Subject: Tethered coring vehicle for a reservoir survey boat

We equip the survey boat of a drinking-water reservoir. The operator wants sediment cores from places where divers may no longer work. We need a tethered underwater vehicle (ROV) with a coring pole, and we expect to order 2 a year.

The reservoir is fresh water, silty near the bed, and 40 m deep; the vehicle must be IP68 at that depth. A core must be at least 25 mm across and 800 mm long, and weighs up to 1 kg wet. Hand probing took a steady push of up to 90 N. The tip must stand 120 N along the pole, and the tether's attachment 700 N when we haul a stuck vehicle free.

Without its tether, the vehicle must fit a deck rack 3.0 m long, 1.0 m wide and 0.5 m high. Two people lift it, so 45 kg in air is the limit. The boat supplies 100 V DC through 60 m of cable. Steady running may take 630 W, and the fuse allows 15 A.

If power fails, the vehicle must come up by itself, even with a full core. One button on deck must stop every drive. The pilot needs video of the pole entering the bed and of the tether, and must be able to read how deep the pole has gone.

The crew must be able to take the pole off on deck with one hand tool. The electronics must come out without dismantling the frame.

Our aim is EUR 30,000 per vehicle, without the surface supply.

## Design

## What the reservoir asks

At 40 m the water presses with 1,000 x 9.81 x 40 = 0.39 MPa. The push of 90 N is small, but the thrusters have nothing to brace against. Friction along 800 mm of pole also grows with depth, so I want a twist as well as a push. The haul of 700 N is the frame's largest load, and it runs from stern to tip.

## Which way the pole points

| Choice | Taken | Alternative | Why the alternative loses |
|---|---|---|---|
| Pole | Along the vehicle, which hangs nose down | Upright under a level vehicle | 800 mm of fixed pole exceeds the 0.5 m rack height |
| Twist | The vehicle turns with its fixed tube | A motor turns the tube | A seventh wet drive, and the thrusters must still hold its reaction |
| Turning | Half a turn to either side | Steady screwing | 800 / 18 mm lead = 44 turns wound into the tether |
| Propeller drive | Magnets through a closed wall | Shaft with lip seal | Six rotating seals in silty water |
| Hull ends | Screwed rings | Welded rings | Welding distorts the seal bores |

Hanging nose down, four thrusters push along the tube. Two more at the wing tips carry the vehicle sideways together, and twist it when opposed. A T-shaped frame of 20 mm slotted profile gives them their span of 730 mm.

## Push and twist from six small motors

The vehicle floats with about 10 N to spare, which works against the push. Each pushing thruster must therefore give (90 + 10) / 4 = 25 N; I aim for 26 N. The free ring between the 44 mm hub and the 88 mm duct is 0.00456 m2. Ideal power for 26 N is 26^1.5 / sqrt(4 x 1,000 x 0.00456) = 31 W.

A 24 V brushed motor gives 0.1 N m at 7,000 rpm. Direct drive would run the 86 mm propeller's tips at 32 m/s, so a 3.5:1 magnetic gear brings it to 2,000 rpm and 0.1 x 3.5 x 0.9 = 0.315 N m, or 66 W. Propeller and duct must therefore reach 47 % efficiency. The wing-tip pair then twists with 2 x 26 x 0.365 = 19 N m.

The gear's outer ring turns in the water round a stainless cover with a 0.75 mm wall. Two ceramic bearings, lubricated by the water, carry it on the cover's stub. No shaft crosses the wall.

## A tube that keeps its core

The tube is 316, 34.9 mm across with a 2 mm wall. Its brazed shoe has a 30.6 mm bore, just under the tube's 30.9 mm, so the core slides freely behind the lip. Two turns of flight loosen the mud.

The wing-tip thrusters can load the tip sideways with 52 N, 0.90 m ahead of the holder. That is 47 N m on a section modulus of 1,350 mm3 at a ring of the scale, or 35 MPa. If the bed grips the tip, the thrusters' lever to it is 1.37 m, and the stress there reaches 53 MPa.

A spring-loaded valve behind the tube lets water out on the way in and shuts on the way out, so suction holds the core. Eight dog screws carry the twist, and seven of them the pull. Rings cut every 20 mm form the depth scale.

The bow camera reads these rings over the wing's front rail. If it stood 405 mm aft of the rail's face, the rail would hide the bed line between about 690 and 820 mm of push, so it stands 170 mm aft. Tilted 15 degrees down, its lens is 142 mm behind the rail's top front edge and 126 mm above it. The line of sight over that edge would meet the tube, 118 mm lower, 118 x 142 / 126 = 133 mm ahead, but the tube holder stands in its way. The holder's top front edge is 131 mm ahead of the rail's face, so 273 mm ahead of the lens, and 228 mm below it. Past that edge the tube, 16 mm lower, comes into sight 16 x 273 / 228 = 19 mm further ahead, at a push of 1,033 - 131 - 19 = 883 mm. The holder thus hides the last ring, at 890 mm, but the one at 870 mm is in view, and the core needs only 800 mm. The ring at 870 mm lies 24 degrees below the lens's axis, and a lens that sees 75 degrees from top to bottom in air still sees 27 degrees below its axis in water.

## One dry hull

A single hull, 165.1 mm across with a 4 mm wall, holds the power and control electronics. A long tube of this section collapses at about 2E/(1 - 0.33^2) x (4/161)^3 = 2.4 MPa, six times the pressure at 40 m.

Our lathe has no steady, so the cap seals are bored in two short end rings, which screw on to the 708 mm tube. This costs two more static joints, each with two O-rings. Acetal saddles clamp the rings in the frame, and a collar on each ring stops the hull one way.

## Power, heat and the stop loop

Six motors at 3.7 A and 24 V take 533 W. The tether loses 6.3^2 x 0.83 = 33 W, and converter and controls take about 60 W. Three boards carry two motor bridges each, and every bridge limits its motor to 6.5 A. Metal bars lead their heat into the tray, and a fan drives air along the cold hull wall.

The deck button opens both the supply contactor and the loop that holds a relay in the hull. A lost link drops the same relay.

Each service has its own plug size. The thruster leads loop from the front cap to the motor tails; clips keep drag off the tether and camera plugs.

## Made two at a time

At 2 a year and EUR 30,000, no mould or die pays.

| Pieces | Material | Process and what it asks |
|---|---|---|
| Rails | 6063 profile | Sawn square; bought corner brackets |
| Hull tube, rings, caps, cans | 6061 | Turned; each seal surface cut in one chucking |
| Saddles | Acetal | Milled from plate |
| Tube holder | 6061 | Milled and bored from both ends |
| Bow plate, tray, tether anchor | 6061 | Laser cut, then drilled |
| Core tube, shoe, covers | 316 | Turned, milled where needed |
| Propellers, ducts, cradles, tray foot | PA12 | Powder printed; free shapes without tooling |
| Stern case and lid | PETG | Printed solid, so no air is trapped |
| Floats | Closed-cell foam | Sawn |

Motors, gear magnets, bearings, O-rings, connectors, converters and camera modules are bought.

## Coming up without power

The foam in the flooded stern case totals 5.6 litres at 100 kg/m3, which lifts 5.6 x 0.9 x 9.81 = 49 N. The mass budget is 34 kg; a fuller tally with leads and wiring comes to 37.2 kg. Against an estimated 38.2 litres displaced, that leaves (38.2 - 37.2) x 9.81 = 10 N of lift, and about 6 N with a full core: 1 kg in 800 mm of the shoe's bore weighs (1 - 0.59) x 9.81 = 4 N in water. The side floats are glued on after trimming. The tether's weight can undo this: with a full core, 6 / 0.7 = 9 m of its power line alone, hanging slack, stops the rise, and the data and camera lines lashed to it shorten that. Foam floats strapped round it therefore carry the whole bundle, and make it bulkier to stow: 0.7 / (0.9 x 9.81) = 0.08 litre per metre for the power line, and more for the others. Ten metres of the finished bundle are weighed in water, and floats are added or cut until they weigh between 0 and 1 N; all 60 m then pull down with 6 N at most. That could use up the whole 6 N to spare, so this band must be narrowed before release. The model draws the tether short, without its floats.

## Assembly and deck work

The frame is built round the hull, which is closed only at its rear, then thrusters, cameras and stern are added. The tray slides in last, through the bow, before bow plate and corer.

To take the tube off, the crew undoes seven screws with a 4 mm key. The eighth stays in as a guide in the tube's keyway. For the electronics, corer and bow plate come off, and two M6 rods draw out the front cap with its tray. The frame stays standing.

## Check against the brief

| Target | Verdict |
|---|---|
| 40 m, IP68 | Hull wall met by calculation; whole vehicle to be tested |
| Core 25 x 800 mm, 1 kg | Size met: 30.6 mm across, 900 mm of free tube; holding it to be tested in mud, and missed in loose sand until the shoe has its fingers |
| Push 90 N | To be tested; 4 x 26 - 10 = 94 N expected, a thin margin |
| Tip 120 N | Met: even one dog alone would press on its seat with 120 / (3.5 x 0.86) = 40 MPa, and 316 yields at about 205 MPa; the bow plate bears directly on the rail ends |
| Haul 700 N | To be tested; the anchor sees about 52 MPa across its eye hole, but the bow brackets hold 175 N each by clamping friction, so their screws' tightening torque must be worked out first |
| 3.0 x 1.0 x 0.5 m | Met: 2.60 x 0.89 x 0.44 m, cameras tilted |
| 45 kg | Met: 34 kg budget, 37 kg by the fuller tally |
| 100 V, 630 W, 15 A | Estimated at 630 W, with no margin, and 11.4 A at the current limits; to be tested |
| Rises without power | Missed with the pole in the bed: 6 N won't free what 90 N pushed in, so may the crew then haul it out? The free rise isn't shown yet: slack tether may take all 6 N of lift, so its floats must be trimmed finer, and the rise then tested with them on |
| One stop button | Provided; to be tested |
| Video of pole and tether | Met by geometry: one camera looks forward over the wing's front rail and one aft, which sees 15 + 27 = 42 degrees down, past the stern lid's edge at 34; the picture in silty water is to be tested |
| Reading the depth | The rings are in view up to 870 mm, past the 800 mm of the core, and the tube holder hides only the last, at 890 mm; reading them is to be tested, in silt and near the tip, where 20 mm of scale fill only about 4 of the picture's 1,080 lines and a 2.5 mm ring half a line, so broader marks must be drawn there before the test |
| Pole off with one tool | Met: seven screws, one 4 mm key |
| Electronics out, frame standing | Met: the 168 mm cap passes between uprights 176 mm apart |
| EUR 30,000 | Not costed; stock profile, printed parts and brushed motors serve it, but the parts and the machining are still to be priced |
| 2 a year | Met; no piece made for it needs a mould or die |

I accept the first and third of these; the other two stay open:

- The vehicle can't swim level. Its lift acts an estimated 268 mm aft of its weight, and the four pushing thrusters' pitching moment is only 2 x 26 x 0.106 = 5.5 N m.
- Without its floats, the tether's power line alone sinks with roughly 0.7 N per metre, so if any are lost the crew must haul in slack as the vehicle rises. That is no rise by itself, so I still have to find a fastening that can't shed them.
- Half-turn twisting loosens the mud but never screws the tube in.
- There is no core catcher, so loose sand may run out. Thin spring fingers in the shoe must hold it and leave 25 mm free. Two things are still to be worked out: a stiffness that closes on sand yet folds for less than the 94 - 90 = 4 N of push to spare, and a seat that takes the fingers after brazing, as the torch would soften them.

The shoe's fingers are not yet in the model that follows. I won't release it before they are in, and before they, the bow camera's view and the tether's floats have been tried.

design.py (build123d, millimetres) builds the pieces and their assembly, and ends with product, the parts list, where each made piece names the folder of its shop programs. Its other words: bodies: what moves as one, the first standing still; joins: how the copies of a body hold; joints: a tree, each at 0 in the pose drawn; stops: copies that meet at the end of a range; couples: gears, screws, belts and cables; springs: their two ends; cables: drawn only; order: each copy with the way it comes from, and how far; show: about six seconds of the product at work; yearly: how many are made in a year; spec: the ratings, loads, sizes and flows of such a product; drives: what moves each axis; tools: tool points with their payload; balances: it walks, flies, swims or balances. Part 1 of 4:

FILE: design.py
"""Tethered core-sampling ROV: a T-shaped frame of slotted profile round one pressure hull, six ducted
thrusters with magnetic gears, two cameras, and a core tube that the vehicle pushes and twists into the lake bed.
x to port, y aft, z up. Turned pieces lie along their own z; their outlines are lists of (diameter, z)."""

import math

from build123d import *


# ---------------------------------------------------------------- screws
# Screws without a lock nut are set with thread-locking compound
CLEARANCE = {2.5: 2.9, 3: 3.4, 4: 4.5, 5: 5.5, 8: 9}
PITCH = {2.5: 0.45, 3: 0.5, 4: 0.7, 5: 0.8, 6: 1, 8: 1.25, 12: 1.5}
CAP_HEAD = {2.5: (4.5, 2), 3: (5.5, 2.5), 4: (7, 3), 5: (8.5, 4)}  # ISO 4762: head, key
LOCK_NUT = {4: (7, 3.2, 5), 5: (8, 4.7, 6.2), 8: (13, 6.8, 9.2)}  # ISO 10511: flats, hexagon, height
WASHER, SMALL_WASHER = (10, 5.3, 1), (9, 5.3, 1)  # ISO 7089 and ISO 7092 M5: outside, bore, thickness
SUNK_HEAD, SUNK_DEPTH = 6.72, 1.86  # ISO 10642 M3
TAPPING_D, TAPPING_PILOT, TAPPING_CLEARANCE = 3.5, 2.8, 3.9
PORT = 12  # M12 x 1.5 for connectors, penetrators and plugs

# ---------------------------------------------------------------- frame
RAIL = 20  # slotted profile 20 x 20, slot 6
SLOT, SLOT_LIP, SLOT_INSIDE, SLOT_DEPTH, RAIL_WEB, RAIL_CORE, RAIL_RADIUS = 6, 1.8, 11, 6, 1.5, 4.2, 1.5
WING_SPAN, WING_LENGTH, WING_HEIGHT = 890, 440, 270
AXIS_Z = WING_HEIGHT / 2
CROSS_RAIL, SIDE_RAIL, UPRIGHT = WING_SPAN - 2 * RAIL, WING_LENGTH - 2 * RAIL, WING_HEIGHT - 2 * RAIL
CAGE, CAGE_FRONT, LONG_RAIL = 176, -5, 1520
CAGE_RAIL = (CAGE - RAIL) / 2
CAGE_TOP = AXIS_Z + CAGE / 2
RAIL_END_THREAD = 15
RAIL_HEAD_BORE = 9.2  # down to the slot's floor: a through screw bears on the profile's core, not on its lips
CAGE_POSTS_Y = (945, 1142)
HANDLE_Y, HANDLE_PITCH, HANDLE_HEIGHT, HANDLE_CHANNEL = 895, 100, 54, (10, 9, 8)
BRACKET, BRACKET_WALL, BRACKET_WEB, BRACKET_NEAR, BRACKET_FAR = 30, 4.5, 2, 10, 20
SLOT_NUT_LENGTH, SLOT_NUT_NECK, SLOT_NUT_DEPTH = 10, 0.8, 5

# ---------------------------------------------------------------- hull
HULL_D, HULL_WALL, HULL_LENGTH, HULL_Y = 165.1, 4, 1080, 212
HULL_BORE = HULL_D - 2 * HULL_WALL
# The lathe has no steady: the caps' seals are bored in two end rings, which screw on to the turned ends of the tube over two O-rings each.
# Nothing is welded, so the bores stay as turned
END_BORE, END_SHOULDER, END_COLLAR_D, END_COLLAR = 157, 182, 172, 38  # each ring's collar lies against a saddle, and stops the hull one way
END_RING = END_SHOULDER + END_COLLAR
JOINT_DEPTH, JOINT_D, JOINT_PLAY, JOINT_LAND, JOINT_LEAD_IN = 34, 161.5, 0.1, 16, 3  # measured from the tube's end
JOINT_GROOVES, JOINT_GROOVE_D, JOINT_GROOVE_W = (4.5, 10.5), 165.5, 3.15  # for O-rings 161 x 2.5
JOINT_THREAD, JOINT_PITCH, JOINT_THREAD_Z, JOINT_RELIEF = 164, 1.5, (19.5, 30.5), 4  # M164 x 1.5, greased
JOINT_AT = END_RING - JOINT_DEPTH
HULL_TUBE = HULL_LENGTH - 2 * JOINT_AT
SEAL_BORE, SEAL_LAND, SPIGOT_D, SPIGOT = 158, 38, 157.85, 36  # H8/d8
HULL_GROOVES, HULL_GROOVE_D, HULL_GROOVE_W = (18, 26), 152.4, 4.15  # for O-rings 152 x 3.5
# The rim screws lie in a mouth that clears the O-rings (159.4 across in their grooves); the lead-in begins behind their holes
MOUTH_BORE, MOUTH_DEPTH, MOUTH_SPIGOT_D, LEAD_IN = 160, 12, 159.8, 4
RIM_SCREW_AT, RIM_SCREWS, RIM_THREAD = 8, 4, 8.5
CAP_D, CAP_FLANGE, CAP_FLOOR, CAP_RECESS = 168, 12, 14, 136
PULLER, PULLER_PITCH, PULLER_THREAD = 6, 144, 10  # two blind M6 in each cap take the rods that draw it out
STRAPS_Y, STRAP_WIDTH = (446, 846), 18
CONNECTOR_CIRCLE, CONNECTOR_COUNT = 110, 7
CONNECTORS = [(CONNECTOR_CIRCLE / 2 * math.sin(a), CONNECTOR_CIRCLE / 2 * math.cos(a))
              for a in (2 * math.pi * k / CONNECTOR_COUNT for k in range(CONNECTOR_COUNT))]
DATA_PORT, DEPTH_PORT, TEST_PORT = (0, 16), (0, -16), (-26, 12)
REAR_PORTS = [(-30, 0)]  # the relief valve


def groove(d, floor, z, width):
    return [(d, z), (floor, z), (floor, z + width), (d, z + width)]


END_OUTSIDE = [(HULL_D - 0.6, 0), (HULL_D, 0.3), (HULL_D, END_SHOULDER), (END_COLLAR_D - 0.6, END_SHOULDER), (END_COLLAR_D, END_SHOULDER + 0.3),
               (END_COLLAR_D, END_RING - 1.5), (END_COLLAR_D - 3, END_RING)]
END_SOCKET = [(END_BORE, 0), (JOINT_D + JOINT_PLAY, 0), *[p for z in JOINT_GROOVES for p in groove(JOINT_D + JOINT_PLAY, JOINT_GROOVE_D, z, JOINT_GROOVE_W)],
              *groove(JOINT_D + JOINT_PLAY, JOINT_THREAD + 0.4, JOINT_LAND, JOINT_RELIEF)[:3], (JOINT_THREAD, JOINT_LAND + JOINT_RELIEF),
              (JOINT_THREAD, JOINT_DEPTH - 0.5), (JOINT_THREAD + 1, JOINT_DEPTH)]
END_INSIDE = [(MOUTH_BORE + 1, 0), (MOUTH_BORE, 1.5), (MOUTH_BORE, MOUTH_DEPTH), (SEAL_BORE, MOUTH_DEPTH + LEAD_IN), (SEAL_BORE, SEAL_LAND),
              (END_BORE, SEAL_LAND + 2), *[(d, JOINT_AT + z) for d, z in END_SOCKET]]
HULL_END = [(JOINT_D - 1.5, 0), (JOINT_D, JOINT_LEAD_IN), (JOINT_D, JOINT_THREAD_Z[0]), (JOINT_THREAD, JOINT_THREAD_Z[0] + 1.25),
            *groove(JOINT_THREAD, JOINT_THREAD - 2.1, JOINT_THREAD_Z[1], JOINT_RELIEF)[:3], (HULL_D, JOINT_THREAD_Z[1] + JOINT_RELIEF)]
HULL_OUTSIDE = [*HULL_END, *[(d, HULL_TUBE - z) for d, z in reversed(HULL_END)]]
HULL_INSIDE = [(HULL_BORE, 0), (HULL_BORE, HULL_TUBE)]
SPIGOT_OUTLINE = [(MOUTH_SPIGOT_D, 0), (MOUTH_SPIGOT_D, MOUTH_DEPTH - 0.5), (SPIGOT_D, MOUTH_DEPTH + 1),
                  *[p for z in HULL_GROOVES for p in groove(SPIGOT_D, HULL_GROOVE_D, z, HULL_GROOVE_W)], (SPIGOT_D, SPIGOT - 2), (SPIGOT_D - 1.5, SPIGOT)]
CAP_OUTSIDE = [(CAP_D - 2, -CAP_FLANGE), (CAP_D, 1 - CAP_FLANGE), (CAP_D, -0.5), (CAP_D - 1, 0), *SPIGOT_OUTLINE]
CAP_INSIDE = [(0, -CAP_FLANGE), (0, CAP_FLOOR - CAP_FLANGE), (CAP_RECESS, CAP_FLOOR - CAP_FLANGE),
              (CAP_RECESS, SPIGOT - 1), (CAP_RECESS + 2, SPIGOT)]

SADDLE_T, SADDLE_GAP = 20, 1
SADDLES_Y = (HULL_Y + END_SHOULDER - SADDLE_T, HULL_Y + HULL_LENGTH - END_SHOULDER)
SADDLE_BAR, SADDLE_EAR, SADDLE_EAR_T, SADDLE_BOLT, SADDLE_CORNER = 9.5, 103, 12, 96, 3.5

# ---------------------------------------------------------------- tray and electrics
TRAY_T, TRAY_DROP, TRAY_LENGTH, TRAY_WIDTH, TRAY_NECK, TRAY_NOTCH = 4.76, 28, 968, 122, (104, 45), (44, 60)
TRAY_Y, TRAY_Z = HULL_Y - CAP_FLANGE + CAP_FLOOR, AXIS_Z - TRAY_DROP
TRAY_BRACKET_X, FLOOR_THREAD = 36, 8.8
EARTH_HOLE, EARTH_TAG = (26, 22), (8, 16, 1)
TRAY_BRACKET_HOLES = [(side * TRAY_BRACKET_X, BRACKET_FAR - TRAY_DROP) for side in (-1, 1)]
BOARD_SIZE, BOARD_T, BOARD_HOLE, BOARD_PITCH, SPACER = (96, 76), 1.6, 3.2, (86, 66), 8
CONTROL_AT, DRIVERS_AT = 170, (270, 365, 460)
MOTOR_HEADERS, SUPPLY_HEADER, SIGNAL_HEADER = [(-20, 29), (20, 29)], (-28, -30), (0, -31)
CHIPS = [(x, 8) for x, _ in MOTOR_HEADERS]
HEAT_BAR, HEAT_BAR_PITCH, GAP_PAD = (76, 19.05, 6.35), 68, (19, 19, 2)  # under the bridge chips; each pad is squeezed to 1.65
CONTROL_HEADERS = {"driver 1": (-25, 31), "driver 2": (0, 31), "driver 3": (25, 31), "supply": (42, 17), "relay": (42, 4),
                   "link": (-24, -31), "depth": (-6, -31), "attitude": (12, -31), "leak": (28, -31)}
ATTITUDE_AT, ATTITUDE_SIZE, ATTITUDE_PITCH = 95, (36, 30, 14), 46
FUSES_AT, FUSES_SIZE, FUSES_PITCH = 545, (76, 44, 30), 88
CHOPPER_AT, CHOPPER_SIZE, CHOPPER_PITCH = 632, (90, 42, 35), 102
RELAY_AT, RELAY_SIZE, RELAY_PITCH = 682, (40, 34, 40), 52
AUXILIARY_AT, AUXILIARY_SIZE, AUXILIARY_PITCH = 725, (70, 30, 22), 82
CONVERTER_AT, CONVERTER_SIZE, CONVERTER_PITCH = 845, (90, 170, 40), (102, 130)  # it lies on the tray with heat paste
CONVERTER_BASE, CONVERTER_DECK, CONVERTER_FINS, CONVERTER_FIN = 20, 30, 11, 2  # its terminals stand on the deck, ahead of the fins
FAN_RISE, FAN_SIZE, FAN_PITCH, FAN_OPENING = 34, (60, 60, 25), (50, 50), 56  # fan of 60 mm; its axis lies along the hull, so far above the tray
TRAY_WINDOW = (76, 54)
FOOT_D, FOOT_BORE, FOOT_T, FOOT_TAPER = END_BORE - 1, 144, 16, (3, 6)
FOOT_PITCH, FOOT_LUG, FOOT_BAR, FOOT_RING_AT = 80, 14, 6, 8
FOOT_AT, BULKHEAD_AT = 580, TRAY_LENGTH - FOOT_RING_AT
BULKHEAD_T, FAN_WIRES, FAN_WIRES_D = 3, (44, 50), 8  # the hole for the fan's wires: to port, and above the tray
BAFFLE_GRIP, BAFFLE_WALL, BAFFLE_LIP, BAFFLE_PINCH = 3.5, 1.2, 11.2, 0.2
BAFFLE_LENGTH = TRAY_LENGTH - FOOT_AT - FOOT_RING_AT - FOOT_T
BAFFLES_AT = (FOOT_AT + FOOT_RING_AT - BAFFLE_LENGTH, TRAY_LENGTH - BAFFLE_LENGTH)
LUG_T, LEAK_SIZE, DESICCANT_AT, DESICCANT_SIZE = 3, (14, 10, 5), 100, (30, 60, 12)


def grid(pitch, at=0):
    return [(i * pitch[0] / 2, at + j * pitch[1] / 2) for j in (-1, 1) for i in (-1, 1)]


def pair(pitch, at=0):
    return [(-pitch / 2, at), (pitch / 2, at)]


TRAY_TAPPED = {3: [p for at in (CONTROL_AT, *DRIVERS_AT) for p in grid(BOARD_PITCH, at)] + pair(ATTITUDE_PITCH, ATTITUDE_AT),
               4: [*pair(FUSES_PITCH, FUSES_AT), *pair(CHOPPER_PITCH, CHOPPER_AT), *pair(RELAY_PITCH, RELAY_AT), *grid(CONVERTER_PITCH, CONVERTER_AT),
                   *pair(AUXILIARY_PITCH, AUXILIARY_AT)]}
FOOT_SCREWS, TRAY_BOLTS = [p for at in (FOOT_AT, BULKHEAD_AT) for p in pair(FOOT_PITCH, at)], pair(2 * TRAY_BRACKET_X, BRACKET_FAR)
HEAT_BAR_SCREWS = [p for at in DRIVERS_AT for p in pair(HEAT_BAR_PITCH, at + CHIPS[0][1])]
TRAY_CLEAR = {CLEARANCE[3]: HEAT_BAR_SCREWS, TAPPING_CLEARANCE: FOOT_SCREWS, CLEARANCE[5]: TRAY_BOLTS}

# ---------------------------------------------------------------- corer
PLATE_T, PLATE_BORE, PLATE_RADIUS = 9.53, 50, 1.5
PLATE_NEAR = CAGE / 2 - RAIL - BRACKET_FAR
PLATE_HOLES = [p for i in (-1, 1) for j in (-1, 1) for p in ((i * PLATE_NEAR, j * CAGE_RAIL), (i * CAGE_RAIL, j * PLATE_NEAR))]
RING_D, RING_T, RING_BORE, RING_PILOT = 122, 5, 40, 3
FLANGE_D, FLANGE_T, FLANGE_CIRCLE, FLANGE_SINK, FLANGE_PILOT, FLANGE_BOSS = 116, 9, 90, 3, 2, 4
FLANGE_HOLES = [(FLANGE_CIRCLE / 2 * i, FLANGE_CIRCLE / 2 * j) for i, j in ((1, 0), (0, 1), (-1, 0), (0, -1))]
HEAD_BORE = 9.5
HOLDER, HOLDER_LENGTH, HOLDER_SCREWS_AT, SHIM_T = 66, 100, (9, 58), 2
HOLDER_PITCH, HOLDER_THREAD, HOLDER_SINK = (48, 48), 12, 5.5
HOLDER_BORE, HOLDER_DEPTH, THROAT, THROAT_LENGTH, CHAMBER = 35.2, 70, 20, 5, 34  # bore for tube of 1 3/8 inch
WIPER_D, WIPER_OVERSIZE, WIPER_LIP, WIPER_T, WIPER_SEAT = 42, 0.2, 34, 5, 4
ROOT_SEAL_D, ROOT_SEAL_T, ROOT_SEAL_BORE, ROOT_SQUEEZE = HOLDER_BORE + 0.4, 3, 24, 0.6  # it grips the bore, and stays when the tube is out
VENT_D, VENT_CIRCLE, VENTS, STEM_D, STEM_BORE, VALVE_LIFT = 7, 23, 6, 5.6, 6, 5
STEM_FLATS, STEM_FLAT_AT, STEM_END = 3, 1.7, 38  # the stem runs on three narrow lands, and sand washes out along its flats
SPRING_WIRE, SPRING_D, SPRING_COILS, SPRING_FREE, SPRING_SEAT_D, SPRING_SEAT = 0.6, 10, 10, 23, 10.5, 2  # 0.55 N shut, 1.2 N open
SEAT_Z = HOLDER_DEPTH + THROAT_LENGTH
POPPET_FACE, POPPET_BACK = 2.6, 6
POPPET_NOSE, POPPET_LEAD_IN = 19.4, 2  # the cone finds the throat however the stem leans in its guide
POPPET_SHOULDER = HOLDER_LENGTH + SHIM_T - FLANGE_BOSS + SPRING_SEAT - SEAT_Z - VALVE_LIFT
SPRING_FITTED = POPPET_SHOULDER + VALVE_LIFT - POPPET_BACK
POPPET_OUTSIDE = [(POPPET_NOSE - 2 * POPPET_LEAD_IN, -1 - POPPET_LEAD_IN), (POPPET_NOSE, -1), (POPPET_NOSE, -0.05),
                  (18, -0.05), (18, POPPET_FACE), (27, POPPET_FACE), (27, POPPET_BACK - 1),
                  (25, POPPET_BACK), (8, POPPET_BACK), (8, POPPET_SHOULDER), (STEM_D, POPPET_SHOULDER), (STEM_D, STEM_END - 0.5), (STEM_D - 1, STEM_END)]
RING_OUTSIDE = [(RING_D - 0.6, 0), (RING_D, 0.3), (RING_D, RING_T), (PLATE_BORE - 0.1, RING_T),
                (PLATE_BORE - 0.1, RING_T + RING_PILOT - 0.5), (PLATE_BORE - 1.1, RING_T + RING_PILOT)]
RING_INSIDE = [(RING_BORE + 1, 0), (RING_BORE, 0.5), (RING_BORE, RING_T + RING_PILOT)]
FLANGE_OUTSIDE = [(CHAMBER - 1.1, -FLANGE_BOSS), (CHAMBER - 0.1, 0.5 - FLANGE_BOSS), (CHAMBER - 0.1, 0), (FLANGE_D - 2, 0), (FLANGE_D, 1),
                  (FLANGE_D, FLANGE_T), (RING_BORE - 0.1, FLANGE_T), (RING_BORE - 0.1, FLANGE_T + FLANGE_PILOT - 0.5),
                  (RING_BORE - 1.1, FLANGE_T + FLANGE_PILOT)]
FLANGE_INSIDE = [(SPRING_SEAT_D + 0.6, -FLANGE_BOSS), (SPRING_SEAT_D, 0.3 - FLANGE_BOSS), (SPRING_SEAT_D, SPRING_SEAT - FLANGE_BOSS),
                 (STEM_BORE, SPRING_SEAT - FLANGE_BOSS), (STEM_BORE, FLANGE_T + FLANGE_PILOT)]

TUBE_D, TUBE_WALL, TUBE_LENGTH = 34.925, 2, 940  # tube of 1 3/8 inch
TUBE_BORE = TUBE_D - 2 * TUBE_WALL
TUBE_IN_HOLDER = HOLDER_DEPTH - ROOT_SEAL_T + ROOT_SQUEEZE
DIMPLE_D, DIMPLE_DEPTH = 3.7, 1  # blind seats in which the dogs of the holder's screws carry the twist and the pull
TUBE_SCREW_HEAD, TUBE_SCREW_SOCKET = 8.5, 4
TUBE_SCREW_LENGTH, DOG_D, DOG_LENGTH, TUBE_SCREW_RELIEF = 16.4, 3.5, 2.2, (3.8, 2)  # the dog stops 0.14 above its seat's floor
TUBE_SCREW_OUTSIDE = [(DOG_D - 0.3, -TUBE_SCREW_LENGTH), (DOG_D, 0.15 - TUBE_SCREW_LENGTH), (DOG_D, DOG_LENGTH - TUBE_SCREW_LENGTH),
                      (5, DOG_LENGTH + 0.75 - TUBE_SCREW_LENGTH), *groove(5, TUBE_SCREW_RELIEF[0], -TUBE_SCREW_RELIEF[1], TUBE_SCREW_RELIEF[1])[:3],
                      (CAP_HEAD[5][0], 0), (CAP_HEAD[5][0], TUBE_SCREW_HEAD - 0.5), (CAP_HEAD[5][0] - 1, TUBE_SCREW_HEAD)]
DIMPLES_AT = [TUBE_LENGTH - TUBE_IN_HOLDER + z for z in HOLDER_SCREWS_AT]
TICK_FIRST, TICK_PITCH, TICKS, TICK_DEPTH, TICK_SHORT, TICK_LONG, LONG_EVERY = 40, 20, 42, 0.3, 2.5, 6, 5
TICK_LIST = [(TICK_FIRST + k * TICK_PITCH, TICK_LONG if (k + 1) % LONG_EVERY == 0 else TICK_SHORT) for k in range(TICKS)]
TUBE_BREAK = 0.3  # at both mouths of the bore


def tick(z, width):
    """A ring of the scale; its flanks lie at 45 degrees, so that the hand meets no square edge."""
    floor = TUBE_D - 2 * TICK_DEPTH
    return [(TUBE_D, z - width / 2 - TICK_DEPTH), (floor, z - width / 2), (floor, z + width / 2), (TUBE_D, z + width / 2 + TICK_DEPTH)]


TUBE_OUTSIDE = [(TUBE_D - 1, 0), (TUBE_D, 0.5), *[p for z, w in TICK_LIST for p in tick(z, w)], (TUBE_D, TUBE_LENGTH - 1), (TUBE_D - 0.8, TUBE_LENGTH)]
TUBE_INSIDE = [(TUBE_BORE + 2 * TUBE_BREAK, 0), (TUBE_BORE, TUBE_BREAK), (TUBE_BORE, TUBE_LENGTH - TUBE_BREAK), (TUBE_BORE + 2 * TUBE_BREAK, TUBE_LENGTH)]
SHOE_D, SHOE_LENGTH, SHOE_SOCKET, SHOE_SOCKET_D, SHOE_BORE = 38, 50, 20, 35.1, 30.6
FLIGHT_D, FLIGHT_LEAD, FLIGHT_FROM, FLIGHT_TO = 62, 18, 9, 45
# The flight is what a side mill leaves on its way down the helix: 1.6 thick at the rim, running out to 5.3 at the root
FLIGHT_CUTTER, FLIGHT_GAP, FLIGHT_HEIGHTS = 63.5, 12.7, (0.1, 0.4, 1, 2, 4, 7)
RUN_OUT_D, RUN_OUT_FROM, RUN_OUT_ARC, RUN_OUT_DEPTH = 12.7, 16, 36, 3  # the flight's feather ends are taken off
RUN_OUT_RADIUS = (SHOE_D + RUN_OUT_D) / 2 - 0.02
SHOE_OUTSIDE = [(SHOE_BORE + 0.8, 0), (SHOE_D, 8), (SHOE_D, SHOE_LENGTH - 0.5), (SHOE_D - 1, SHOE_LENGTH)]
SHOE_INSIDE = [(SHOE_BORE, 0), (SHOE_BORE, SHOE_LENGTH - SHOE_SOCKET), (SHOE_SOCKET_D, SHOE_LENGTH - SHOE_SOCKET),
               (SHOE_SOCKET_D, SHOE_LENGTH - 0.4), (SHOE_SOCKET_D + 0.8, SHOE_LENGTH)]

# ---------------------------------------------------------------- thruster: z runs from the duct's mouth to the tail
THRUSTER_REACH, THRUSTER_PITCH, SURGE_Y, HEAVE_X, HEAVE_Z, CRADLE_AT = 83, 106, 24, 365, 233, 96
DUCT_D, DUCT_BORE, DUCT_LENGTH, DUCT_FLARE, DUCT_FLARE_AT = 93, 88, 58, 2, 46
SEAM_ANGLE, SEAM_W, SEAM_H, SEAM_HEAD, SEAM_HEAD_AT, SEAM_NOTCH = 45, 6, 1.5, 4, 13, (4, 4)
STRUTS, STRUT_T, COLLAR_D, COLLAR_FROM, COLLAR_TO, COLLAR_SLIT, COLLAR_SCREW = 3, 3, 50, 48, 73, 2, (29, 68)
CAN_D, CAN_FRONT, CAN_SHOULDER, MOTOR_FACE, CAN_END, TAIL = 44, 51, 66, 68, 154, 182
CLAMP_BORE, COLLAR_BORE = CAN_D + 0.1, CAN_D + 0.35
MOTOR_D, MOTOR_LENGTH, MOTOR_PILOT, MOTOR_SHAFT, MOTOR_SHAFT_END, MOTOR_CIRCLE, MOTOR_FLAT = 35, 71, 13, 4, 52, 26, 0.4  # bought with a short shaft
MOTOR_HEAD_BORE, MOTOR_SEAT = 5.3, 64  # counterbore for M2.5 ISO 4762
MOTOR_REAR, MOTOR_PLUG, MOTOR_SOCKET = MOTOR_FACE + MOTOR_LENGTH, (11, 4, 14), 5  # keyed plug: across, flat, length
COVER_THREAD, TAIL_THREAD, FINE_PITCH, COVER_SEAL, TAIL_SEAL, SEAL_PLAY, GLAND_DEPTH, GLAND_W = 35, 38, 1, 38, 39, 0.06, 1.15, 2
COVER_GROOVE, TAIL_GROOVE, RELIEF = 61.7, 149.5, 2.5
COVER_D, COVER_BORE, COVER_END, COVER_FLOOR, COVER_BASE = 31.6, 30.1, 17.5, 20, 47.5  # nothing rubs on this wall
COVER_RECESS = (7, 0.7)  # room for the turning ring of the core shaft's bearing
# Two flanged bearings F688, all ceramic and open, run in the water. Their inner rings are clamped on the stub. The rear outer ring is bonded into the
# carrier against its flange; the front one floats, with play under its flange. The propeller touches neither
BEARING_BORE, BEARING_D, BEARING_W, BEARING_FLANGE, BEARINGS_AT, BEARING_SHOULDER = 8, 16, 5, (18, 1.1), (1, 11.5), 10.4
BEARING_FRONT, BEARING_BACK, BEARING_RACES = BEARINGS_AT[0], BEARINGS_AT[1] + BEARING_W, (10.6, 11)
STUB_D, BEARING_SEAT, BEARING_FLOAT = BEARING_BORE - 0.01, BEARING_D + 0.02, 0.1
ROLLERS, ROLLER_CIRCLE, ROLLER_D, ROLLER_BORE, ROLLER_LENGTH, ROLLER_AT = 3, 20, 9.5, 4.8, 25, 24.3
# A roller's pin is pressed into the can as far as its collar, and the plate on to its tip as far as the shoulder; the bearings slide on between them
PIN_D, PIN_PLAY, PIN_AT, PIN_TIP, PIN_FOOT, PIN_PRESS, PIN_COLLAR = 3.175, 0.015, 20.6, 2.2, 3, 0.02, (4.5, 1.2)
PIN_LENGTH_IN_CAN, PIN_DEPTH, PIN_LEAD_IN = 7, 8, 0.25
# Bearing R144, 1/8 x 1/4 x 7/64 inch, bonded into its seat; its inner ring stands out on each side and takes the end thrust
SMALL_D, SMALL_W, SMALL_RACES, SMALL_PROUD, SMALL_SEAT = 6.35, 2.78, (4.1, 4.5), 0.4, 6.38
PIN_PLATE_D, PIN_PLATE_T = 29.8, 3.04
CORE_D, CORE_BORE, CORE_HUB_D, CORE_HUB_AT, CORE_HUB_END, SET_SCREW_AT = 10, 5, 11, 50.5, 64, 58
MAGNET_D, MAGNET_BORE, MAGNET_AT, MAGNET_END, KEY = 38, 33, 23.5, 46.5, (4, 0.8, 4)  # 0.7 of water all round the cover
RING_POLES, CORE_POLES = 14, 4
GEAR_RATIO = RING_POLES / CORE_POLES
HUB_END, HUB_NOSE, HUB_PLAY = MAGNET_END, 10, 0.35
CARRIER_NOSE, CARRIER_WEB, CARRIER_D, CARRIER_STEPS = 20, 36, 40, (6, 10)
CARRIER_FRONT, CARRIER_FLOOR = BEARING_FRONT + BEARING_FLANGE[1] + BEARING_FLOAT, BEARING_BACK - BEARING_FLANGE[1]
HUB_CIRCLE, HUB_SCREWS, HUB_HEAD_BORE, HUB_SEAT, HUB_THREAD, FLUSH_D = 29, 3, 6, 3, 5.8, 3  # screws, and between them holes that flush the gap
PROPELLER_D, PROPELLER_PITCH, BLADES, BLADE_AT = 86, 90, 5, 27
BLADE_SECTIONS = [(18, 26, 2.8), (31, 34, 2.2), (44, 38, 1.6)]  # radius, chord, thickness
NOSE_D, NOSE_AT, NOSE_T, NOSE_THREAD = 22, -3.4, 2.6, 6.4
KNOB_AT, KNOB_SEAT, KNOB_SPOT, KNOB_GLAND = 165, 19.5, 20, (17, 1.55)
KNOB_NECK, KNOB_D, KNOB_HEAD_AT, KNOB_HEIGHT = 19, 28, 16, 30
KNOB_SCREW, KNOB_THREAD, KNOB_RELIEF, KNOB_SPIGOT = 8, 12, (6.2, 3.3), (12, 1.3)  # M8, and a spigot inside the O-ring
TAIL_MOUTH, TAIL_BORE, TAIL_WALL = 28, 17, 12
COVER_THREAD_Z, TAIL_THREAD_Z = (52, 57), (139.5, 144.5)
CAN_OUTSIDE = [(COVER_THREAD - 1.6, CAN_FRONT), (COVER_THREAD, CAN_FRONT + 0.8), (COVER_THREAD, COVER_THREAD_Z[1]),
               (COVER_THREAD - 1.6, COVER_THREAD_Z[1]), (COVER_THREAD - 1.6, COVER_THREAD_Z[1] + RELIEF), (COVER_SEAL - 0.9, COVER_THREAD_Z[1] + RELIEF),
               (COVER_SEAL - SEAL_PLAY, COVER_GROOVE - 1.2), *groove(COVER_SEAL - SEAL_PLAY, COVER_SEAL - 2 * GLAND_DEPTH, COVER_GROOVE, GLAND_W),
               (COVER_SEAL - SEAL_PLAY, CAN_SHOULDER), (CAN_D - 0.6, CAN_SHOULDER), (CAN_D, CAN_SHOULDER + 0.3), (CAN_D, CAN_END - 0.3), (CAN_D - 0.6, CAN_END)]
CAN_INSIDE = [(MOTOR_PILOT, CAN_FRONT), (MOTOR_PILOT, MOTOR_FACE), (MOTOR_D + 0.2, MOTOR_FACE), (MOTOR_D + 0.2, TAIL_THREAD_Z[0] - 3),
              (TAIL_THREAD + 0.4, TAIL_THREAD_Z[0] - 3), (TAIL_THREAD + 0.4, TAIL_THREAD_Z[0] - 3 + RELIEF), (TAIL_THREAD, TAIL_THREAD_Z[0] - 3 + RELIEF),
              (TAIL_THREAD, CAN_END - 7), (TAIL_SEAL, CAN_END - 7), (TAIL_SEAL, CAN_END - 1.2), (TAIL_SEAL + 0.8, CAN_END)]
COVER_OUTSIDE = [(STUB_D - 0.6, BEARING_FRONT + 0.2), (STUB_D, BEARING_FRONT + 0.5), (STUB_D, BEARING_BACK),
                 (BEARING_SHOULDER, BEARING_BACK), (BEARING_SHOULDER, COVER_END), (COVER_D - 1, COVER_END), (COVER_D, COVER_END + 0.8),
                 (COVER_D, COVER_BASE), (CAN_D - 1, COVER_BASE), (CAN_D, COVER_BASE + 0.5), (CAN_D, CAN_SHOULDER - 0.3), (CAN_D - 0.6, CAN_SHOULDER)]
COVER_INSIDE = [(0, BEARING_FRONT + 0.2), (0, COVER_FLOOR - COVER_RECESS[1]), (COVER_RECESS[0], COVER_FLOOR - COVER_RECESS[1]),
                (COVER_RECESS[0], COVER_FLOOR), (COVER_BORE, COVER_FLOOR), (COVER_BORE, COVER_THREAD_Z[0] - RELIEF),
                (COVER_THREAD + 0.4, COVER_THREAD_Z[0] - RELIEF), (COVER_THREAD + 0.4, COVER_THREAD_Z[0]), (COVER_THREAD, COVER_THREAD_Z[0]),
                (COVER_THREAD, CAN_SHOULDER - 7), (COVER_SEAL, CAN_SHOULDER - 7), (COVER_SEAL, CAN_SHOULDER - 1.2), (COVER_SEAL + 0.8, CAN_SHOULDER)]
TAIL_OUTSIDE = [(TAIL_THREAD - 1.6, TAIL_THREAD_Z[0]), (TAIL_THREAD, TAIL_THREAD_Z[0] + 0.8), *groove(TAIL_THREAD, TAIL_THREAD - 1.6, TAIL_THREAD_Z[1], RELIEF),
                (TAIL_SEAL - SEAL_PLAY, TAIL_GROOVE - 1.3), *groove(TAIL_SEAL - SEAL_PLAY, TAIL_SEAL - 2 * GLAND_DEPTH, TAIL_GROOVE, GLAND_W),
                (TAIL_SEAL - SEAL_PLAY, CAN_END), (CAN_D - 0.6, CAN_END), (CAN_D, CAN_END + 0.3), (CAN_D, TAIL - 2), (CAN_D - 4, TAIL)]
TAIL_INSIDE = [(TAIL_MOUTH, TAIL_THREAD_Z[0]), (TAIL_MOUTH, CAN_END), (TAIL_BORE, CAN_END), (TAIL_BORE, TAIL - TAIL_WALL), (PORT, TAIL - TAIL_WALL), (PORT, TAIL)]
KNOB_OUTSIDE = [(KNOB_RELIEF[0], -KNOB_THREAD), (KNOB_SCREW, 0.9 - KNOB_THREAD), (KNOB_SCREW, -KNOB_RELIEF[1]), (KNOB_RELIEF[0], -KNOB_RELIEF[1]),
                (KNOB_RELIEF[0], -KNOB_SPIGOT[1]), (KNOB_SPIGOT[0], -KNOB_SPIGOT[1]), (KNOB_SPIGOT[0], 0), (KNOB_NECK, 0),
                (KNOB_NECK, KNOB_HEAD_AT - 2), (KNOB_D - 3, KNOB_HEAD_AT), (KNOB_D, KNOB_HEAD_AT + 1.5), (KNOB_D, KNOB_HEIGHT - 2), (KNOB_D - 4, KNOB_HEIGHT)]
CORE_SHAFT_OUTSIDE = [(PIN_D - 0.6, PIN_AT), (PIN_D - 0.01, PIN_AT + 0.3), (PIN_D - 0.01, ROLLER_AT), (CORE_BORE - 0.05, ROLLER_AT + 0.9),
                      (CORE_BORE - 0.05, CORE_HUB_AT), (CORE_HUB_D - 0.6, CORE_HUB_AT), (CORE_HUB_D, CORE_HUB_AT + 0.3), (CORE_HUB_D, CORE_HUB_END - 0.3), (CORE_HUB_D - 0.6, CORE_HUB_END)]
CORE_SHAFT_INSIDE = [(0, PIN_AT), (0, MOTOR_SHAFT_END), (MOTOR_SHAFT, MOTOR_SHAFT_END), (MOTOR_SHAFT, CORE_HUB_END - 0.3), (MOTOR_SHAFT + 0.6, CORE_HUB_END)]
CARRIER_OUTSIDE = [(CARRIER_NOSE - 0.6, CARRIER_FRONT), (CARRIER_NOSE, CARRIER_FRONT + 0.3), (CARRIER_NOSE, CARRIER_STEPS[0]), (CARRIER_WEB - 0.6, CARRIER_STEPS[0]),
                   (CARRIER_WEB, CARRIER_STEPS[0] + 0.3), (CARRIER_WEB, CARRIER_STEPS[1]), (CARRIER_D - 1, CARRIER_STEPS[1]), (CARRIER_D, CARRIER_STEPS[1] + 0.5), (CARRIER_D, MAGNET_END)]
CARRIER_INSIDE = [(BEARING_SEAT + 0.6, CARRIER_FRONT), (BEARING_SEAT, CARRIER_FRONT + 0.3), (BEARING_SEAT, CARRIER_FLOOR - 0.3), (BEARING_SEAT + 0.6, CARRIER_FLOOR),
                  (MAGNET_BORE + 1, CARRIER_FLOOR), (MAGNET_BORE + 1, MAGNET_AT), (MAGNET_D + 0.1, MAGNET_AT), (MAGNET_D + 0.1, MAGNET_END - 0.6), (MAGNET_D + 0.7, MAGNET_END)]
PIN_OUTSIDE = [(PIN_TIP - 0.3, PIN_AT), (PIN_TIP + PIN_PRESS, PIN_AT + 0.4), (PIN_TIP + PIN_PRESS, PIN_AT + PIN_PLATE_T), (PIN_D - PIN_PLAY, PIN_AT + PIN_PLATE_T),
               (PIN_D - PIN_PLAY, CAN_FRONT - PIN_COLLAR[1]), (PIN_COLLAR[0], CAN_FRONT - PIN_COLLAR[1]), (PIN_COLLAR[0], CAN_FRONT), (PIN_FOOT + PIN_PRESS, CAN_FRONT),
               (PIN_FOOT + PIN_PRESS, CAN_FRONT + PIN_LENGTH_IN_CAN - 0.6), (PIN_FOOT - 0.4, CAN_FRONT + PIN_LENGTH_IN_CAN)]
STUB_SPACER_OUTSIDE = [(BEARING_SHOULDER, BEARING_FRONT + BEARING_W), (BEARING_SHOULDER, BEARINGS_AT[1])]
STUB_SPACER_INSIDE = [(BEARING_BORE + 0.2, z) for _, z in STUB_SPACER_OUTSIDE]
NOSE_OUTSIDE = [(NOSE_D - 1.2, NOSE_AT), (NOSE_D, NOSE_AT + 0.6), (NOSE_D, NOSE_AT + NOSE_T), (BEARING_SHOULDER, NOSE_AT + NOSE_T), (BEARING_SHOULDER, BEARING_FRONT)]
NOSE_INSIDE = [(SUNK_HEAD, NOSE_AT), (CLEARANCE[3], NOSE_AT + (SUNK_HEAD - CLEARANCE[3]) / 2), (CLEARANCE[3], BEARING_FRONT)]
CRADLE_RIBS, CRADLE_RIB, CRADLE_RIB_D = (-8, 0, 8), 2.5, 54
CRADLE_D, CRADLE_W, CRADLE_GAP, CRADLE_EAR, CRADLE_SCREW, CRADLE_EAR_T, STRAP_EAR_T = 52, 20, 1, 36, 31, 12, 6
CRADLE_STEM, CRADLE_PAD, CRADLE_PAD_T, CRADLE_PITCH, KEY_HOLE, TONGUE = 16, 44, 9.5, 32, 6, (5.4, 16, 1.6)

# ---------------------------------------------------------------- camera: z runs from the bezel to the connector
CAMERAS_Y, CAMERA_Z, CAMERA_TILT = (170, 1266), 402, 15  # so far forward, the bow camera sees the scale over the wing's front rail up to 870 mm; the tube holder hides the last ring
CAMERA_D, CAMERA_LENGTH, BEZEL_D, BEZEL_LENGTH, BEZEL_LIP, BEZEL_OPENING = 58, 82, 63, 20, 3, 46
WINDOW_D, WINDOW_T, WINDOW_GLAND = 55, 6, (50, 1.55)  # for an O-ring 50 x 2
WINDOW_BACK = BEZEL_LIP + WINDOW_T
MODULE_SEAT, MODULE_CIRCLE, MODULE_THREAD, CAMERA_BORE, CAMERA_WALL = 17, 38, 6.8, 32, 12
CAMERA_LID_AT, CAMERA_LID_CIRCLE = 74, 45
CAMERA_SPIGOT_AT, CAMERA_GROOVE, CAMERA_LID_THREAD = 64, 67.5, 9.1  # for an O-ring 29 x 1.5
CAMERA_THREAD, CAMERA_THREAD_Z = 58, (12, 18.5)  # M58 x 1
HOUSING_OUTSIDE = [(WINDOW_GLAND[0], WINDOW_BACK), (WINDOW_GLAND[0], WINDOW_BACK + WINDOW_GLAND[1]), (WINDOW_D, WINDOW_BACK + WINDOW_GLAND[1]),
                   (WINDOW_D, CAMERA_THREAD_Z[0]), (CAMERA_THREAD - 1.6, CAMERA_THREAD_Z[0]), (CAMERA_THREAD, CAMERA_THREAD_Z[0] + 0.8),
                   *groove(CAMERA_THREAD, CAMERA_THREAD - 1.6, CAMERA_THREAD_Z[1], RELIEF), (CAMERA_D, CAMERA_LID_AT - 0.4), (CAMERA_D - 0.8, CAMERA_LID_AT)]
HOUSING_INSIDE = [(BEZEL_OPENING, WINDOW_BACK), (BEZEL_OPENING, MODULE_SEAT), (CAMERA_BORE, MODULE_SEAT), (CAMERA_BORE, CAMERA_LID_AT - 1.5), (CAMERA_BORE + 1, CAMERA_LID_AT)]
CAMERA_LID_OUTSIDE = [(CAMERA_BORE - 1, CAMERA_SPIGOT_AT), (CAMERA_BORE - SEAL_PLAY, CAMERA_SPIGOT_AT + 1.3),
                      *groove(CAMERA_BORE - SEAL_PLAY, CAMERA_BORE - 2 * GLAND_DEPTH, CAMERA_GROOVE, GLAND_W), (CAMERA_BORE - SEAL_PLAY, CAMERA_LID_AT),
                      (CAMERA_D - 0.8, CAMERA_LID_AT), (CAMERA_D, CAMERA_LID_AT + 0.4), (CAMERA_D, CAMERA_LENGTH - 2), (CAMERA_D - 4, CAMERA_LENGTH)]
CAMERA_LID_INSIDE = [(TAIL_BORE, CAMERA_SPIGOT_AT), (TAIL_BORE, CAMERA_LENGTH - CAMERA_WALL), (PORT, CAMERA_LENGTH - CAMERA_WALL), (PORT, CAMERA_LENGTH)]
BEZEL_OUTSIDE = [(BEZEL_D - 2, 0), (BEZEL_D, 1), (BEZEL_D, BEZEL_LENGTH - 0.4), (BEZEL_D - 0.8, BEZEL_LENGTH)]
BEZEL_INSIDE = [(BEZEL_OPENING + 3, 0), (BEZEL_OPENING, 1.5), (BEZEL_OPENING, BEZEL_LIP), (WINDOW_D + 0.2, BEZEL_LIP), (WINDOW_D + 0.2, CAMERA_THREAD_Z[0] - 1),
                (CAMERA_THREAD + 0.4, CAMERA_THREAD_Z[0] - 1), (CAMERA_THREAD + 0.4, CAMERA_THREAD_Z[0] - 1 + RELIEF), (CAMERA_THREAD, CAMERA_THREAD_Z[0] - 1 + RELIEF),
                (CAMERA_THREAD, BEZEL_LENGTH)]
WINDOW_OUTSIDE = [(WINDOW_D - 0.8, BEZEL_LIP), (WINDOW_D, BEZEL_LIP + 0.4), (WINDOW_D, WINDOW_BACK - 0.3), (WINDOW_D - 0.6, WINDOW_BACK)]
BAND_AT, BAND_D, BAND_W, BAND_BORE, BAND_SLIT, BAND_ANGLE, BAND_EAR, BAND_EAR_T, BAND_SCREW, BAND_CORNER = (28, 46), 65, 14, CAMERA_D + 0.05, 4.4, -20, 43, 6, 38, 2.1
TAB_T, TAB_END, PIVOT_DROP, TILT_RADIUS, TILT_HOLE, TILT_SLOT = 6, 75, 47, 20, 4.1, 4.2
POST_W, POST_T, POST_LENGTH, POST_BOLTS = 22.225, 7.938, 121, (22, 39)
POST_PIVOT = CAMERA_Z - PIVOT_DROP - CAGE_TOP - RAIL
ANGLE_T, ANGLE_W, ANGLE_LEG, ANGLE_SCREWS = 7.938, 22, 47.625, (23, 38)  # angle 1 7/8 x 5/16 inch

# ---------------------------------------------------------------- stern
CASE_Y, CASE_FRONT, CASE_REAR, CASE_WALL, CASE_RADIUS = 1337, 216, 221, 3, 4
CASE_LENGTH = CAGE_FRONT + LONG_RAIL - CASE_Y
CASE_RAIL_HOLE, CASE_SCREW_AT, CASE_PAD = RAIL + 1.5, 10, (16, 5)
FLOOD_D, FLOOD_PITCH, LID_FLOOD_PITCH, LID_NUT_ROOM = 12, (80, 80), (160, 50), 18
LID, LID_T, LID_SKIRT, LID_PLAY = 228, 5, 20, 0.6
ANCHOR_T, ANCHOR_ARM, ANCHOR_FILLET = 9.53, 22, 15
EYE, EYE_SHANK, EYE_COLLAR, EYE_BORE, EYE_D = 8, 22, (20, 6), 20, 36
EYE_AT = EYE_D / 2 + 1
FLOAT_SIZE = (135, 206, 166)  # closed-cell PVC foam of 100 kg/m3 in the flooded case
TRIM_FLOAT_SIZE = (22, 130, FLOAT_SIZE[2])  # the same foam, between the rails on each side of the float

# ---------------------------------------------------------------- cables
LEAD_D, TETHER_D, WIRE_D = 7, 10, 4
SOCKET_THREAD, SOCKET_HEX, SOCKET_NOSE, PLUG_D, PLUG_AT, PLUG_END = 12, 8, 26, 22, 14, 66
# Each service has a shell of its own, so that no plug goes on another's socket: thread of the nose, sleeve, inline connector
SHELLS = {"thruster": (16, PLUG_D), "power": (18, PLUG_D + 2, 26), "data": (14, PLUG_D - 2, 17), "camera": (13, PLUG_D, 20)}
PENETRATOR_THREAD, PENETRATOR_HEIGHT, GLAND_THREAD, GLAND_HEX, GLAND_NUT_AT, GLAND_TOP = 12, 16, 14, 5, 7, 13
GRIP_D, GRIP_LENGTH, BAIL_D = 12.5, 110, 2.5
CLIP_TAB, CLIP_W, CLIP_REACH = 2.5, 12, 7


# ================================================================ sketches that several pieces share
def half_section(outside, inside=None):
    """The face to revolve about z; without an inside the piece is solid."""
    inside = inside or [(0, outside[0][1]), (0, outside[-1][1])]
    with BuildSketch(Plane.XZ) as section:
        with BuildLine():
            Polyline(*[(d / 2, z) for d, z in (*outside, *reversed(inside))], close=True)
        make_face()
    return section.sketch


def slot_outline():
    """One slot of the profile, in the face that looks along +y."""
    top, lip, floor, web = RAIL / 2, RAIL / 2 - SLOT_LIP, RAIL / 2 - SLOT_DEPTH, RAIL_WEB / math.sqrt(2)
    half = [(SLOT / 2, top), (SLOT / 2, lip), (SLOT_INSIDE / 2, lip), (SLOT_INSIDE / 2, SLOT_INSIDE / 2 + web), (floor - web, floor)]
    return [*half, *[(-x, y) for x, y in reversed(half)]]


def rail_section():
    with BuildSketch() as section:
        RectangleRounded(RAIL, RAIL, RAIL_RADIUS)
        with PolarLocations(0, 4):
            Polygon(*reversed(slot_outline()), align=None, mode=Mode.SUBTRACT)
        Circle(RAIL_CORE / 2, mode=Mode.SUBTRACT)
    return section.sketch


def hexagon(flats, z):
    with BuildSketch(Plane.XY.offset(z)) as section:
        RegularPolygon(flats / 2, 6, major_radius=False)
    return section.sketch


def radial(radius, z, count):
    """Places round the z axis, each with its own z pointing outward."""
    return [Rot(0, 0, 360 * k / count) * Pos(radius, 0, z) * Rot(0, 90, 0) for k in range(count)]


def circle_points(diameter, count, start=0):
    return [(diameter / 2 * math.cos(a), diameter / 2 * math.sin(a)) for a in (math.radians(start + 360 * k / count) for k in range(count))]


ON_FLOOR = (Align.CENTER, Align.CENTER, Align.MIN)


# ================================================================ frame
def rail_holes(length, holes):
    """Places on a rail's faces for holes (distance from its middle, 1 from above or -1 from below)."""
    return [Pos(0, side * RAIL / 2, length / 2 + at) * Rot(-90 * side, 0, 0) for at, side in holes]


def make_rail(length, holes=()):
    with BuildPart() as rail:
        extrude(rail_section(), length)
        for place in rail_holes(length, holes):
            with Locations(place):
                CounterBoreHole(CLEARANCE[5] / 2, RAIL_HEAD_BORE / 2, SLOT_DEPTH, RAIL)
    return rail.part


def make_corner_post():
    return make_rail(WING_HEIGHT)


def make_cross_rail():
    return make_rail(CROSS_RAIL)


def make_side_rail():
    return make_rail(SIDE_RAIL)


def make_upright():
    return make_rail(UPRIGHT)


def make_cage_post():
    return make_rail(CAGE)


CAMERA_RAIL_HOLES = [(-CAGE_RAIL, 1), (CAGE_RAIL, 1)]
HANDLE_RAIL_HOLES = [*CAMERA_RAIL_HOLES, (-HANDLE_PITCH / 2, -1), (HANDLE_PITCH / 2, -1)]


def make_camera_rail():
    return make_rail(CAGE, CAMERA_RAIL_HOLES)


def make_handle_rail():
    return make_rail(CAGE, HANDLE_RAIL_HOLES)

def make_long_rail():
    with BuildPart() as rail:
        extrude(rail_section(), LONG_RAIL)
        with Locations((0, 0, LONG_RAIL)):
            Hole(5 / 2, RAIL_END_THREAD)
    return rail.part


def make_hull_saddle():
    """Half of a clamp round the hull; its notches take two long rails. Its face is the stop for an end ring's collar, so the clamp need only be snug."""
    side, notch = CAGE / 2, CAGE / 2 - RAIL - SADDLE_CORNER
    split, top = SADDLE_GAP / 2, CAGE / 2 + SADDLE_BAR
    half = [(SADDLE_EAR, split), (SADDLE_EAR, split + SADDLE_EAR_T), (side, split + SADDLE_EAR_T), (side, side - RAIL - 0.2),
            (notch, side - RAIL - 0.2), (notch, side), (side, side), (side, top)]
    with BuildPart() as saddle:
        with BuildSketch() as outline:
            Polygon(*half, *[(-x, y) for x, y in reversed(half)], align=None)
            fillet([v for v in outline.vertices() if abs(abs(v.X) - notch) < 0.01 or (abs(abs(v.X) - side) < 0.01 and v.Y < RAIL)], SADDLE_CORNER)
            Circle(HULL_D / 2, mode=Mode.SUBTRACT)
        extrude(amount=SADDLE_T)
        with Locations(*SADDLE_RAIL_HOLES):
            Hole(CLEARANCE[5] / 2, SADDLE_BAR)
        for place, d in zip(SADDLE_EAR_HOLES, (4, CLEARANCE[4])):  # one ear is tapped for the other half's screw
            with Locations(place):
                Hole(d / 2, SADDLE_EAR_T)
    return saddle.part


SADDLE_RAIL_HOLES = [Pos(x, CAGE / 2 + SADDLE_BAR, SADDLE_T / 2) * Rot(-90, 0, 0) for x, _ in pair(2 * CAGE_RAIL)]
SADDLE_EAR_HOLES = [Pos(x, SADDLE_GAP / 2 + SADDLE_EAR_T, SADDLE_T / 2) * Rot(-90, 0, 0) for x, _ in pair(2 * SADDLE_BOLT)]


# ================================================================ hull
def make_hull_tube():
    with BuildPart() as tube:
        revolve(half_section(HULL_OUTSIDE, HULL_INSIDE), Axis.Z)
    return tube.part


def make_hull_end_ring():
    """Carries a cap's seal bore at one end. At the other, its collar holds the socket in which the tube bottoms, and bears on a saddle."""
    with BuildPart() as ring:
        revolve(half_section(END_OUTSIDE, END_INSIDE), Axis.Z)
        with Locations(*radial(HULL_D / 2, RIM_SCREW_AT, RIM_SCREWS)):
            Hole(CLEARANCE[4] / 2, HULL_WALL)
    return ring.part


def tap_drill_depth(d, thread):
    """A blind thread is drilled two pitches deeper."""
    return round(thread + 2 * PITCH[d], 1)


def tapped_hole(d, thread):
    """The room of a blind thread with its drilled end, from z = 0 down."""
    core, depth = d - PITCH[d], tap_drill_depth(d, thread)
    with BuildPart() as hole:
        revolve(half_section([(0.01, -depth - core / 2 * math.tan(math.radians(20))), (core, -depth), (core, -thread), (d, -thread), (d, 0)]), Axis.Z)
    return hole.part


PULLER_HOLES = [Pos(x, y, -CAP_FLANGE) * Rot(180, 0, 0) for x, y in pair(PULLER_PITCH)]


def make_end_cap(ports, tapped=()):
    with BuildPart() as cap:
        revolve(half_section(CAP_OUTSIDE, CAP_INSIDE), Axis.Z)
        with Locations(*radial(MOUTH_SPIGOT_D / 2, RIM_SCREW_AT, RIM_SCREWS)):
            add(tapped_hole(4, RIM_THREAD), mode=Mode.SUBTRACT)
        with Locations(*PULLER_HOLES):
            add(tapped_hole(PULLER, PULLER_THREAD), mode=Mode.SUBTRACT)
        with Locations(*[(x, y, CAP_FLOOR - CAP_FLANGE) for x, y in ports]):
            Hole(PORT / 2, CAP_FLOOR)
        for (x, y), d in tapped:
            with Locations((x, y, CAP_FLOOR - CAP_FLANGE)):
                add(tapped_hole(d, FLOOR_THREAD), mode=Mode.SUBTRACT)
    return cap.part


FRONT_PORTS = [*CONNECTORS, DATA_PORT, DEPTH_PORT, TEST_PORT]
FRONT_TAPPED = [*[(p, 5) for p in TRAY_BRACKET_HOLES], (EARTH_HOLE, 4)]


def make_front_cap():
    return make_end_cap(FRONT_PORTS, FRONT_TAPPED)


def make_rear_cap():
    return make_end_cap(REAR_PORTS)


def make_tray():
    """Carries the electrics, and slides out with the front cap. With the baffles on its edges it parts the hull into two ducts: the fan
    drives air forward through the upper one; the air goes down through the window and past the bare front edges, and comes back along the cold keel."""
    half = [(TRAY_NOTCH[0] / 2, TRAY_NOTCH[1]), (TRAY_NOTCH[0] / 2, 0), (TRAY_NECK[0] / 2, 0), (TRAY_NECK[0] / 2, TRAY_NECK[1]),
            (TRAY_WIDTH / 2, TRAY_NECK[1] + 20), (TRAY_WIDTH / 2, TRAY_LENGTH)]
    with BuildPart() as tray:
        with BuildSketch() as outline:
            Polygon(*half, *[(-x, y) for x, y in reversed(half)], align=None)
            fillet(outline.vertices(), 3)
            for d, places in (*TRAY_TAPPED.items(), *TRAY_CLEAR.items()):
                with Locations(*places):
                    Circle(d / 2, mode=Mode.SUBTRACT)
            with Locations((0, CONTROL_AT)):
                RectangleRounded(*TRAY_WINDOW, 6, mode=Mode.SUBTRACT)
        extrude(amount=TRAY_T)
    return tray.part


FOOT_TOP = -TRAY_DROP - TRAY_T


def make_tray_foot():
    """A full ring that holds the tray off the hull in any attitude; its tapers lead it through the hull, and the return air passes under its bar."""
    front, (drop, run) = FOOT_RING_AT, FOOT_TAPER
    rim = [(FOOT_D - 2 * drop, front), (FOOT_D, front + run), (FOOT_D, front + FOOT_T - run), (FOOT_D - 2 * drop, front + FOOT_T)]
    with BuildPart() as foot:
        with BuildSketch(Plane.XY.offset(front)):
            Circle(FOOT_BORE / 2 + 1)
            with Locations((0, FOOT_TOP)):
                Rectangle(FOOT_D, FOOT_BAR, align=(Align.CENTER, Align.MAX), mode=Mode.INTERSECT)
        extrude(amount=FOOT_T)
        revolve(half_section(rim, [(FOOT_BORE, front), (FOOT_BORE, front + FOOT_T)]), Axis.Z)
        with Locations(*[(x, FOOT_TOP, -front) for x, _ in pair(FOOT_PITCH)]):
            Box(FOOT_LUG, FOOT_LUG, 2 * front + FOOT_T, align=(Align.CENTER, Align.MAX, Align.MIN))
        with Locations(*[Pos(x, FOOT_TOP, 0) * Rot(-90, 0, 0) for x, _ in pair(FOOT_PITCH)]):
            Hole(TAPPING_PILOT / 2, FOOT_LUG)
    return foot.part


FAN_AXIS = FAN_RISE - TRAY_DROP


def make_fan_bulkhead():
    """The tray's last foot. Its wall shuts the upper duct and carries the fan, which can so draw only from under the tray."""
    with BuildPart() as bulkhead:
        add(make_tray_foot())
        with BuildSketch(Plane.XY.offset(FOOT_RING_AT)):
            Circle(FOOT_BORE / 2 + 1)
            with Locations((0, FOOT_TOP - FOOT_BAR / 2)):
                Rectangle(FOOT_D, FOOT_D, align=(Align.CENTER, Align.MIN), mode=Mode.INTERSECT)
            with Locations((0, FAN_AXIS)):
                Circle(FAN_OPENING / 2, mode=Mode.SUBTRACT)
            with Locations(*grid(FAN_PITCH, FAN_AXIS)):
                Circle(CLEARANCE[4] / 2, mode=Mode.SUBTRACT)
            with Locations((-FAN_WIRES[0], FAN_WIRES[1] - TRAY_DROP)):
                Circle(FAN_WIRES_D / 2, mode=Mode.SUBTRACT)
        extrude(amount=BULKHEAD_T)
    return bulkhead.part


def make_heat_bar():
    """Leads the heat of a driver board's two chips into the tray."""
    with BuildPart() as bar:
        Box(*HEAT_BAR, align=ON_FLOOR)
        with Locations(*pair(HEAT_BAR_PITCH)):
            Hole(3 / 2)
    return bar.part


def make_board():
    with BuildPart() as board:
        with BuildSketch():
            Rectangle(*BOARD_SIZE)
            with Locations(*grid(BOARD_PITCH)):
                Circle(BOARD_HOLE / 2, mode=Mode.SUBTRACT)
        extrude(amount=BOARD_T)
    return board.part


def make_driver_board():
    return make_board()


def make_control_board():
    return make_board()
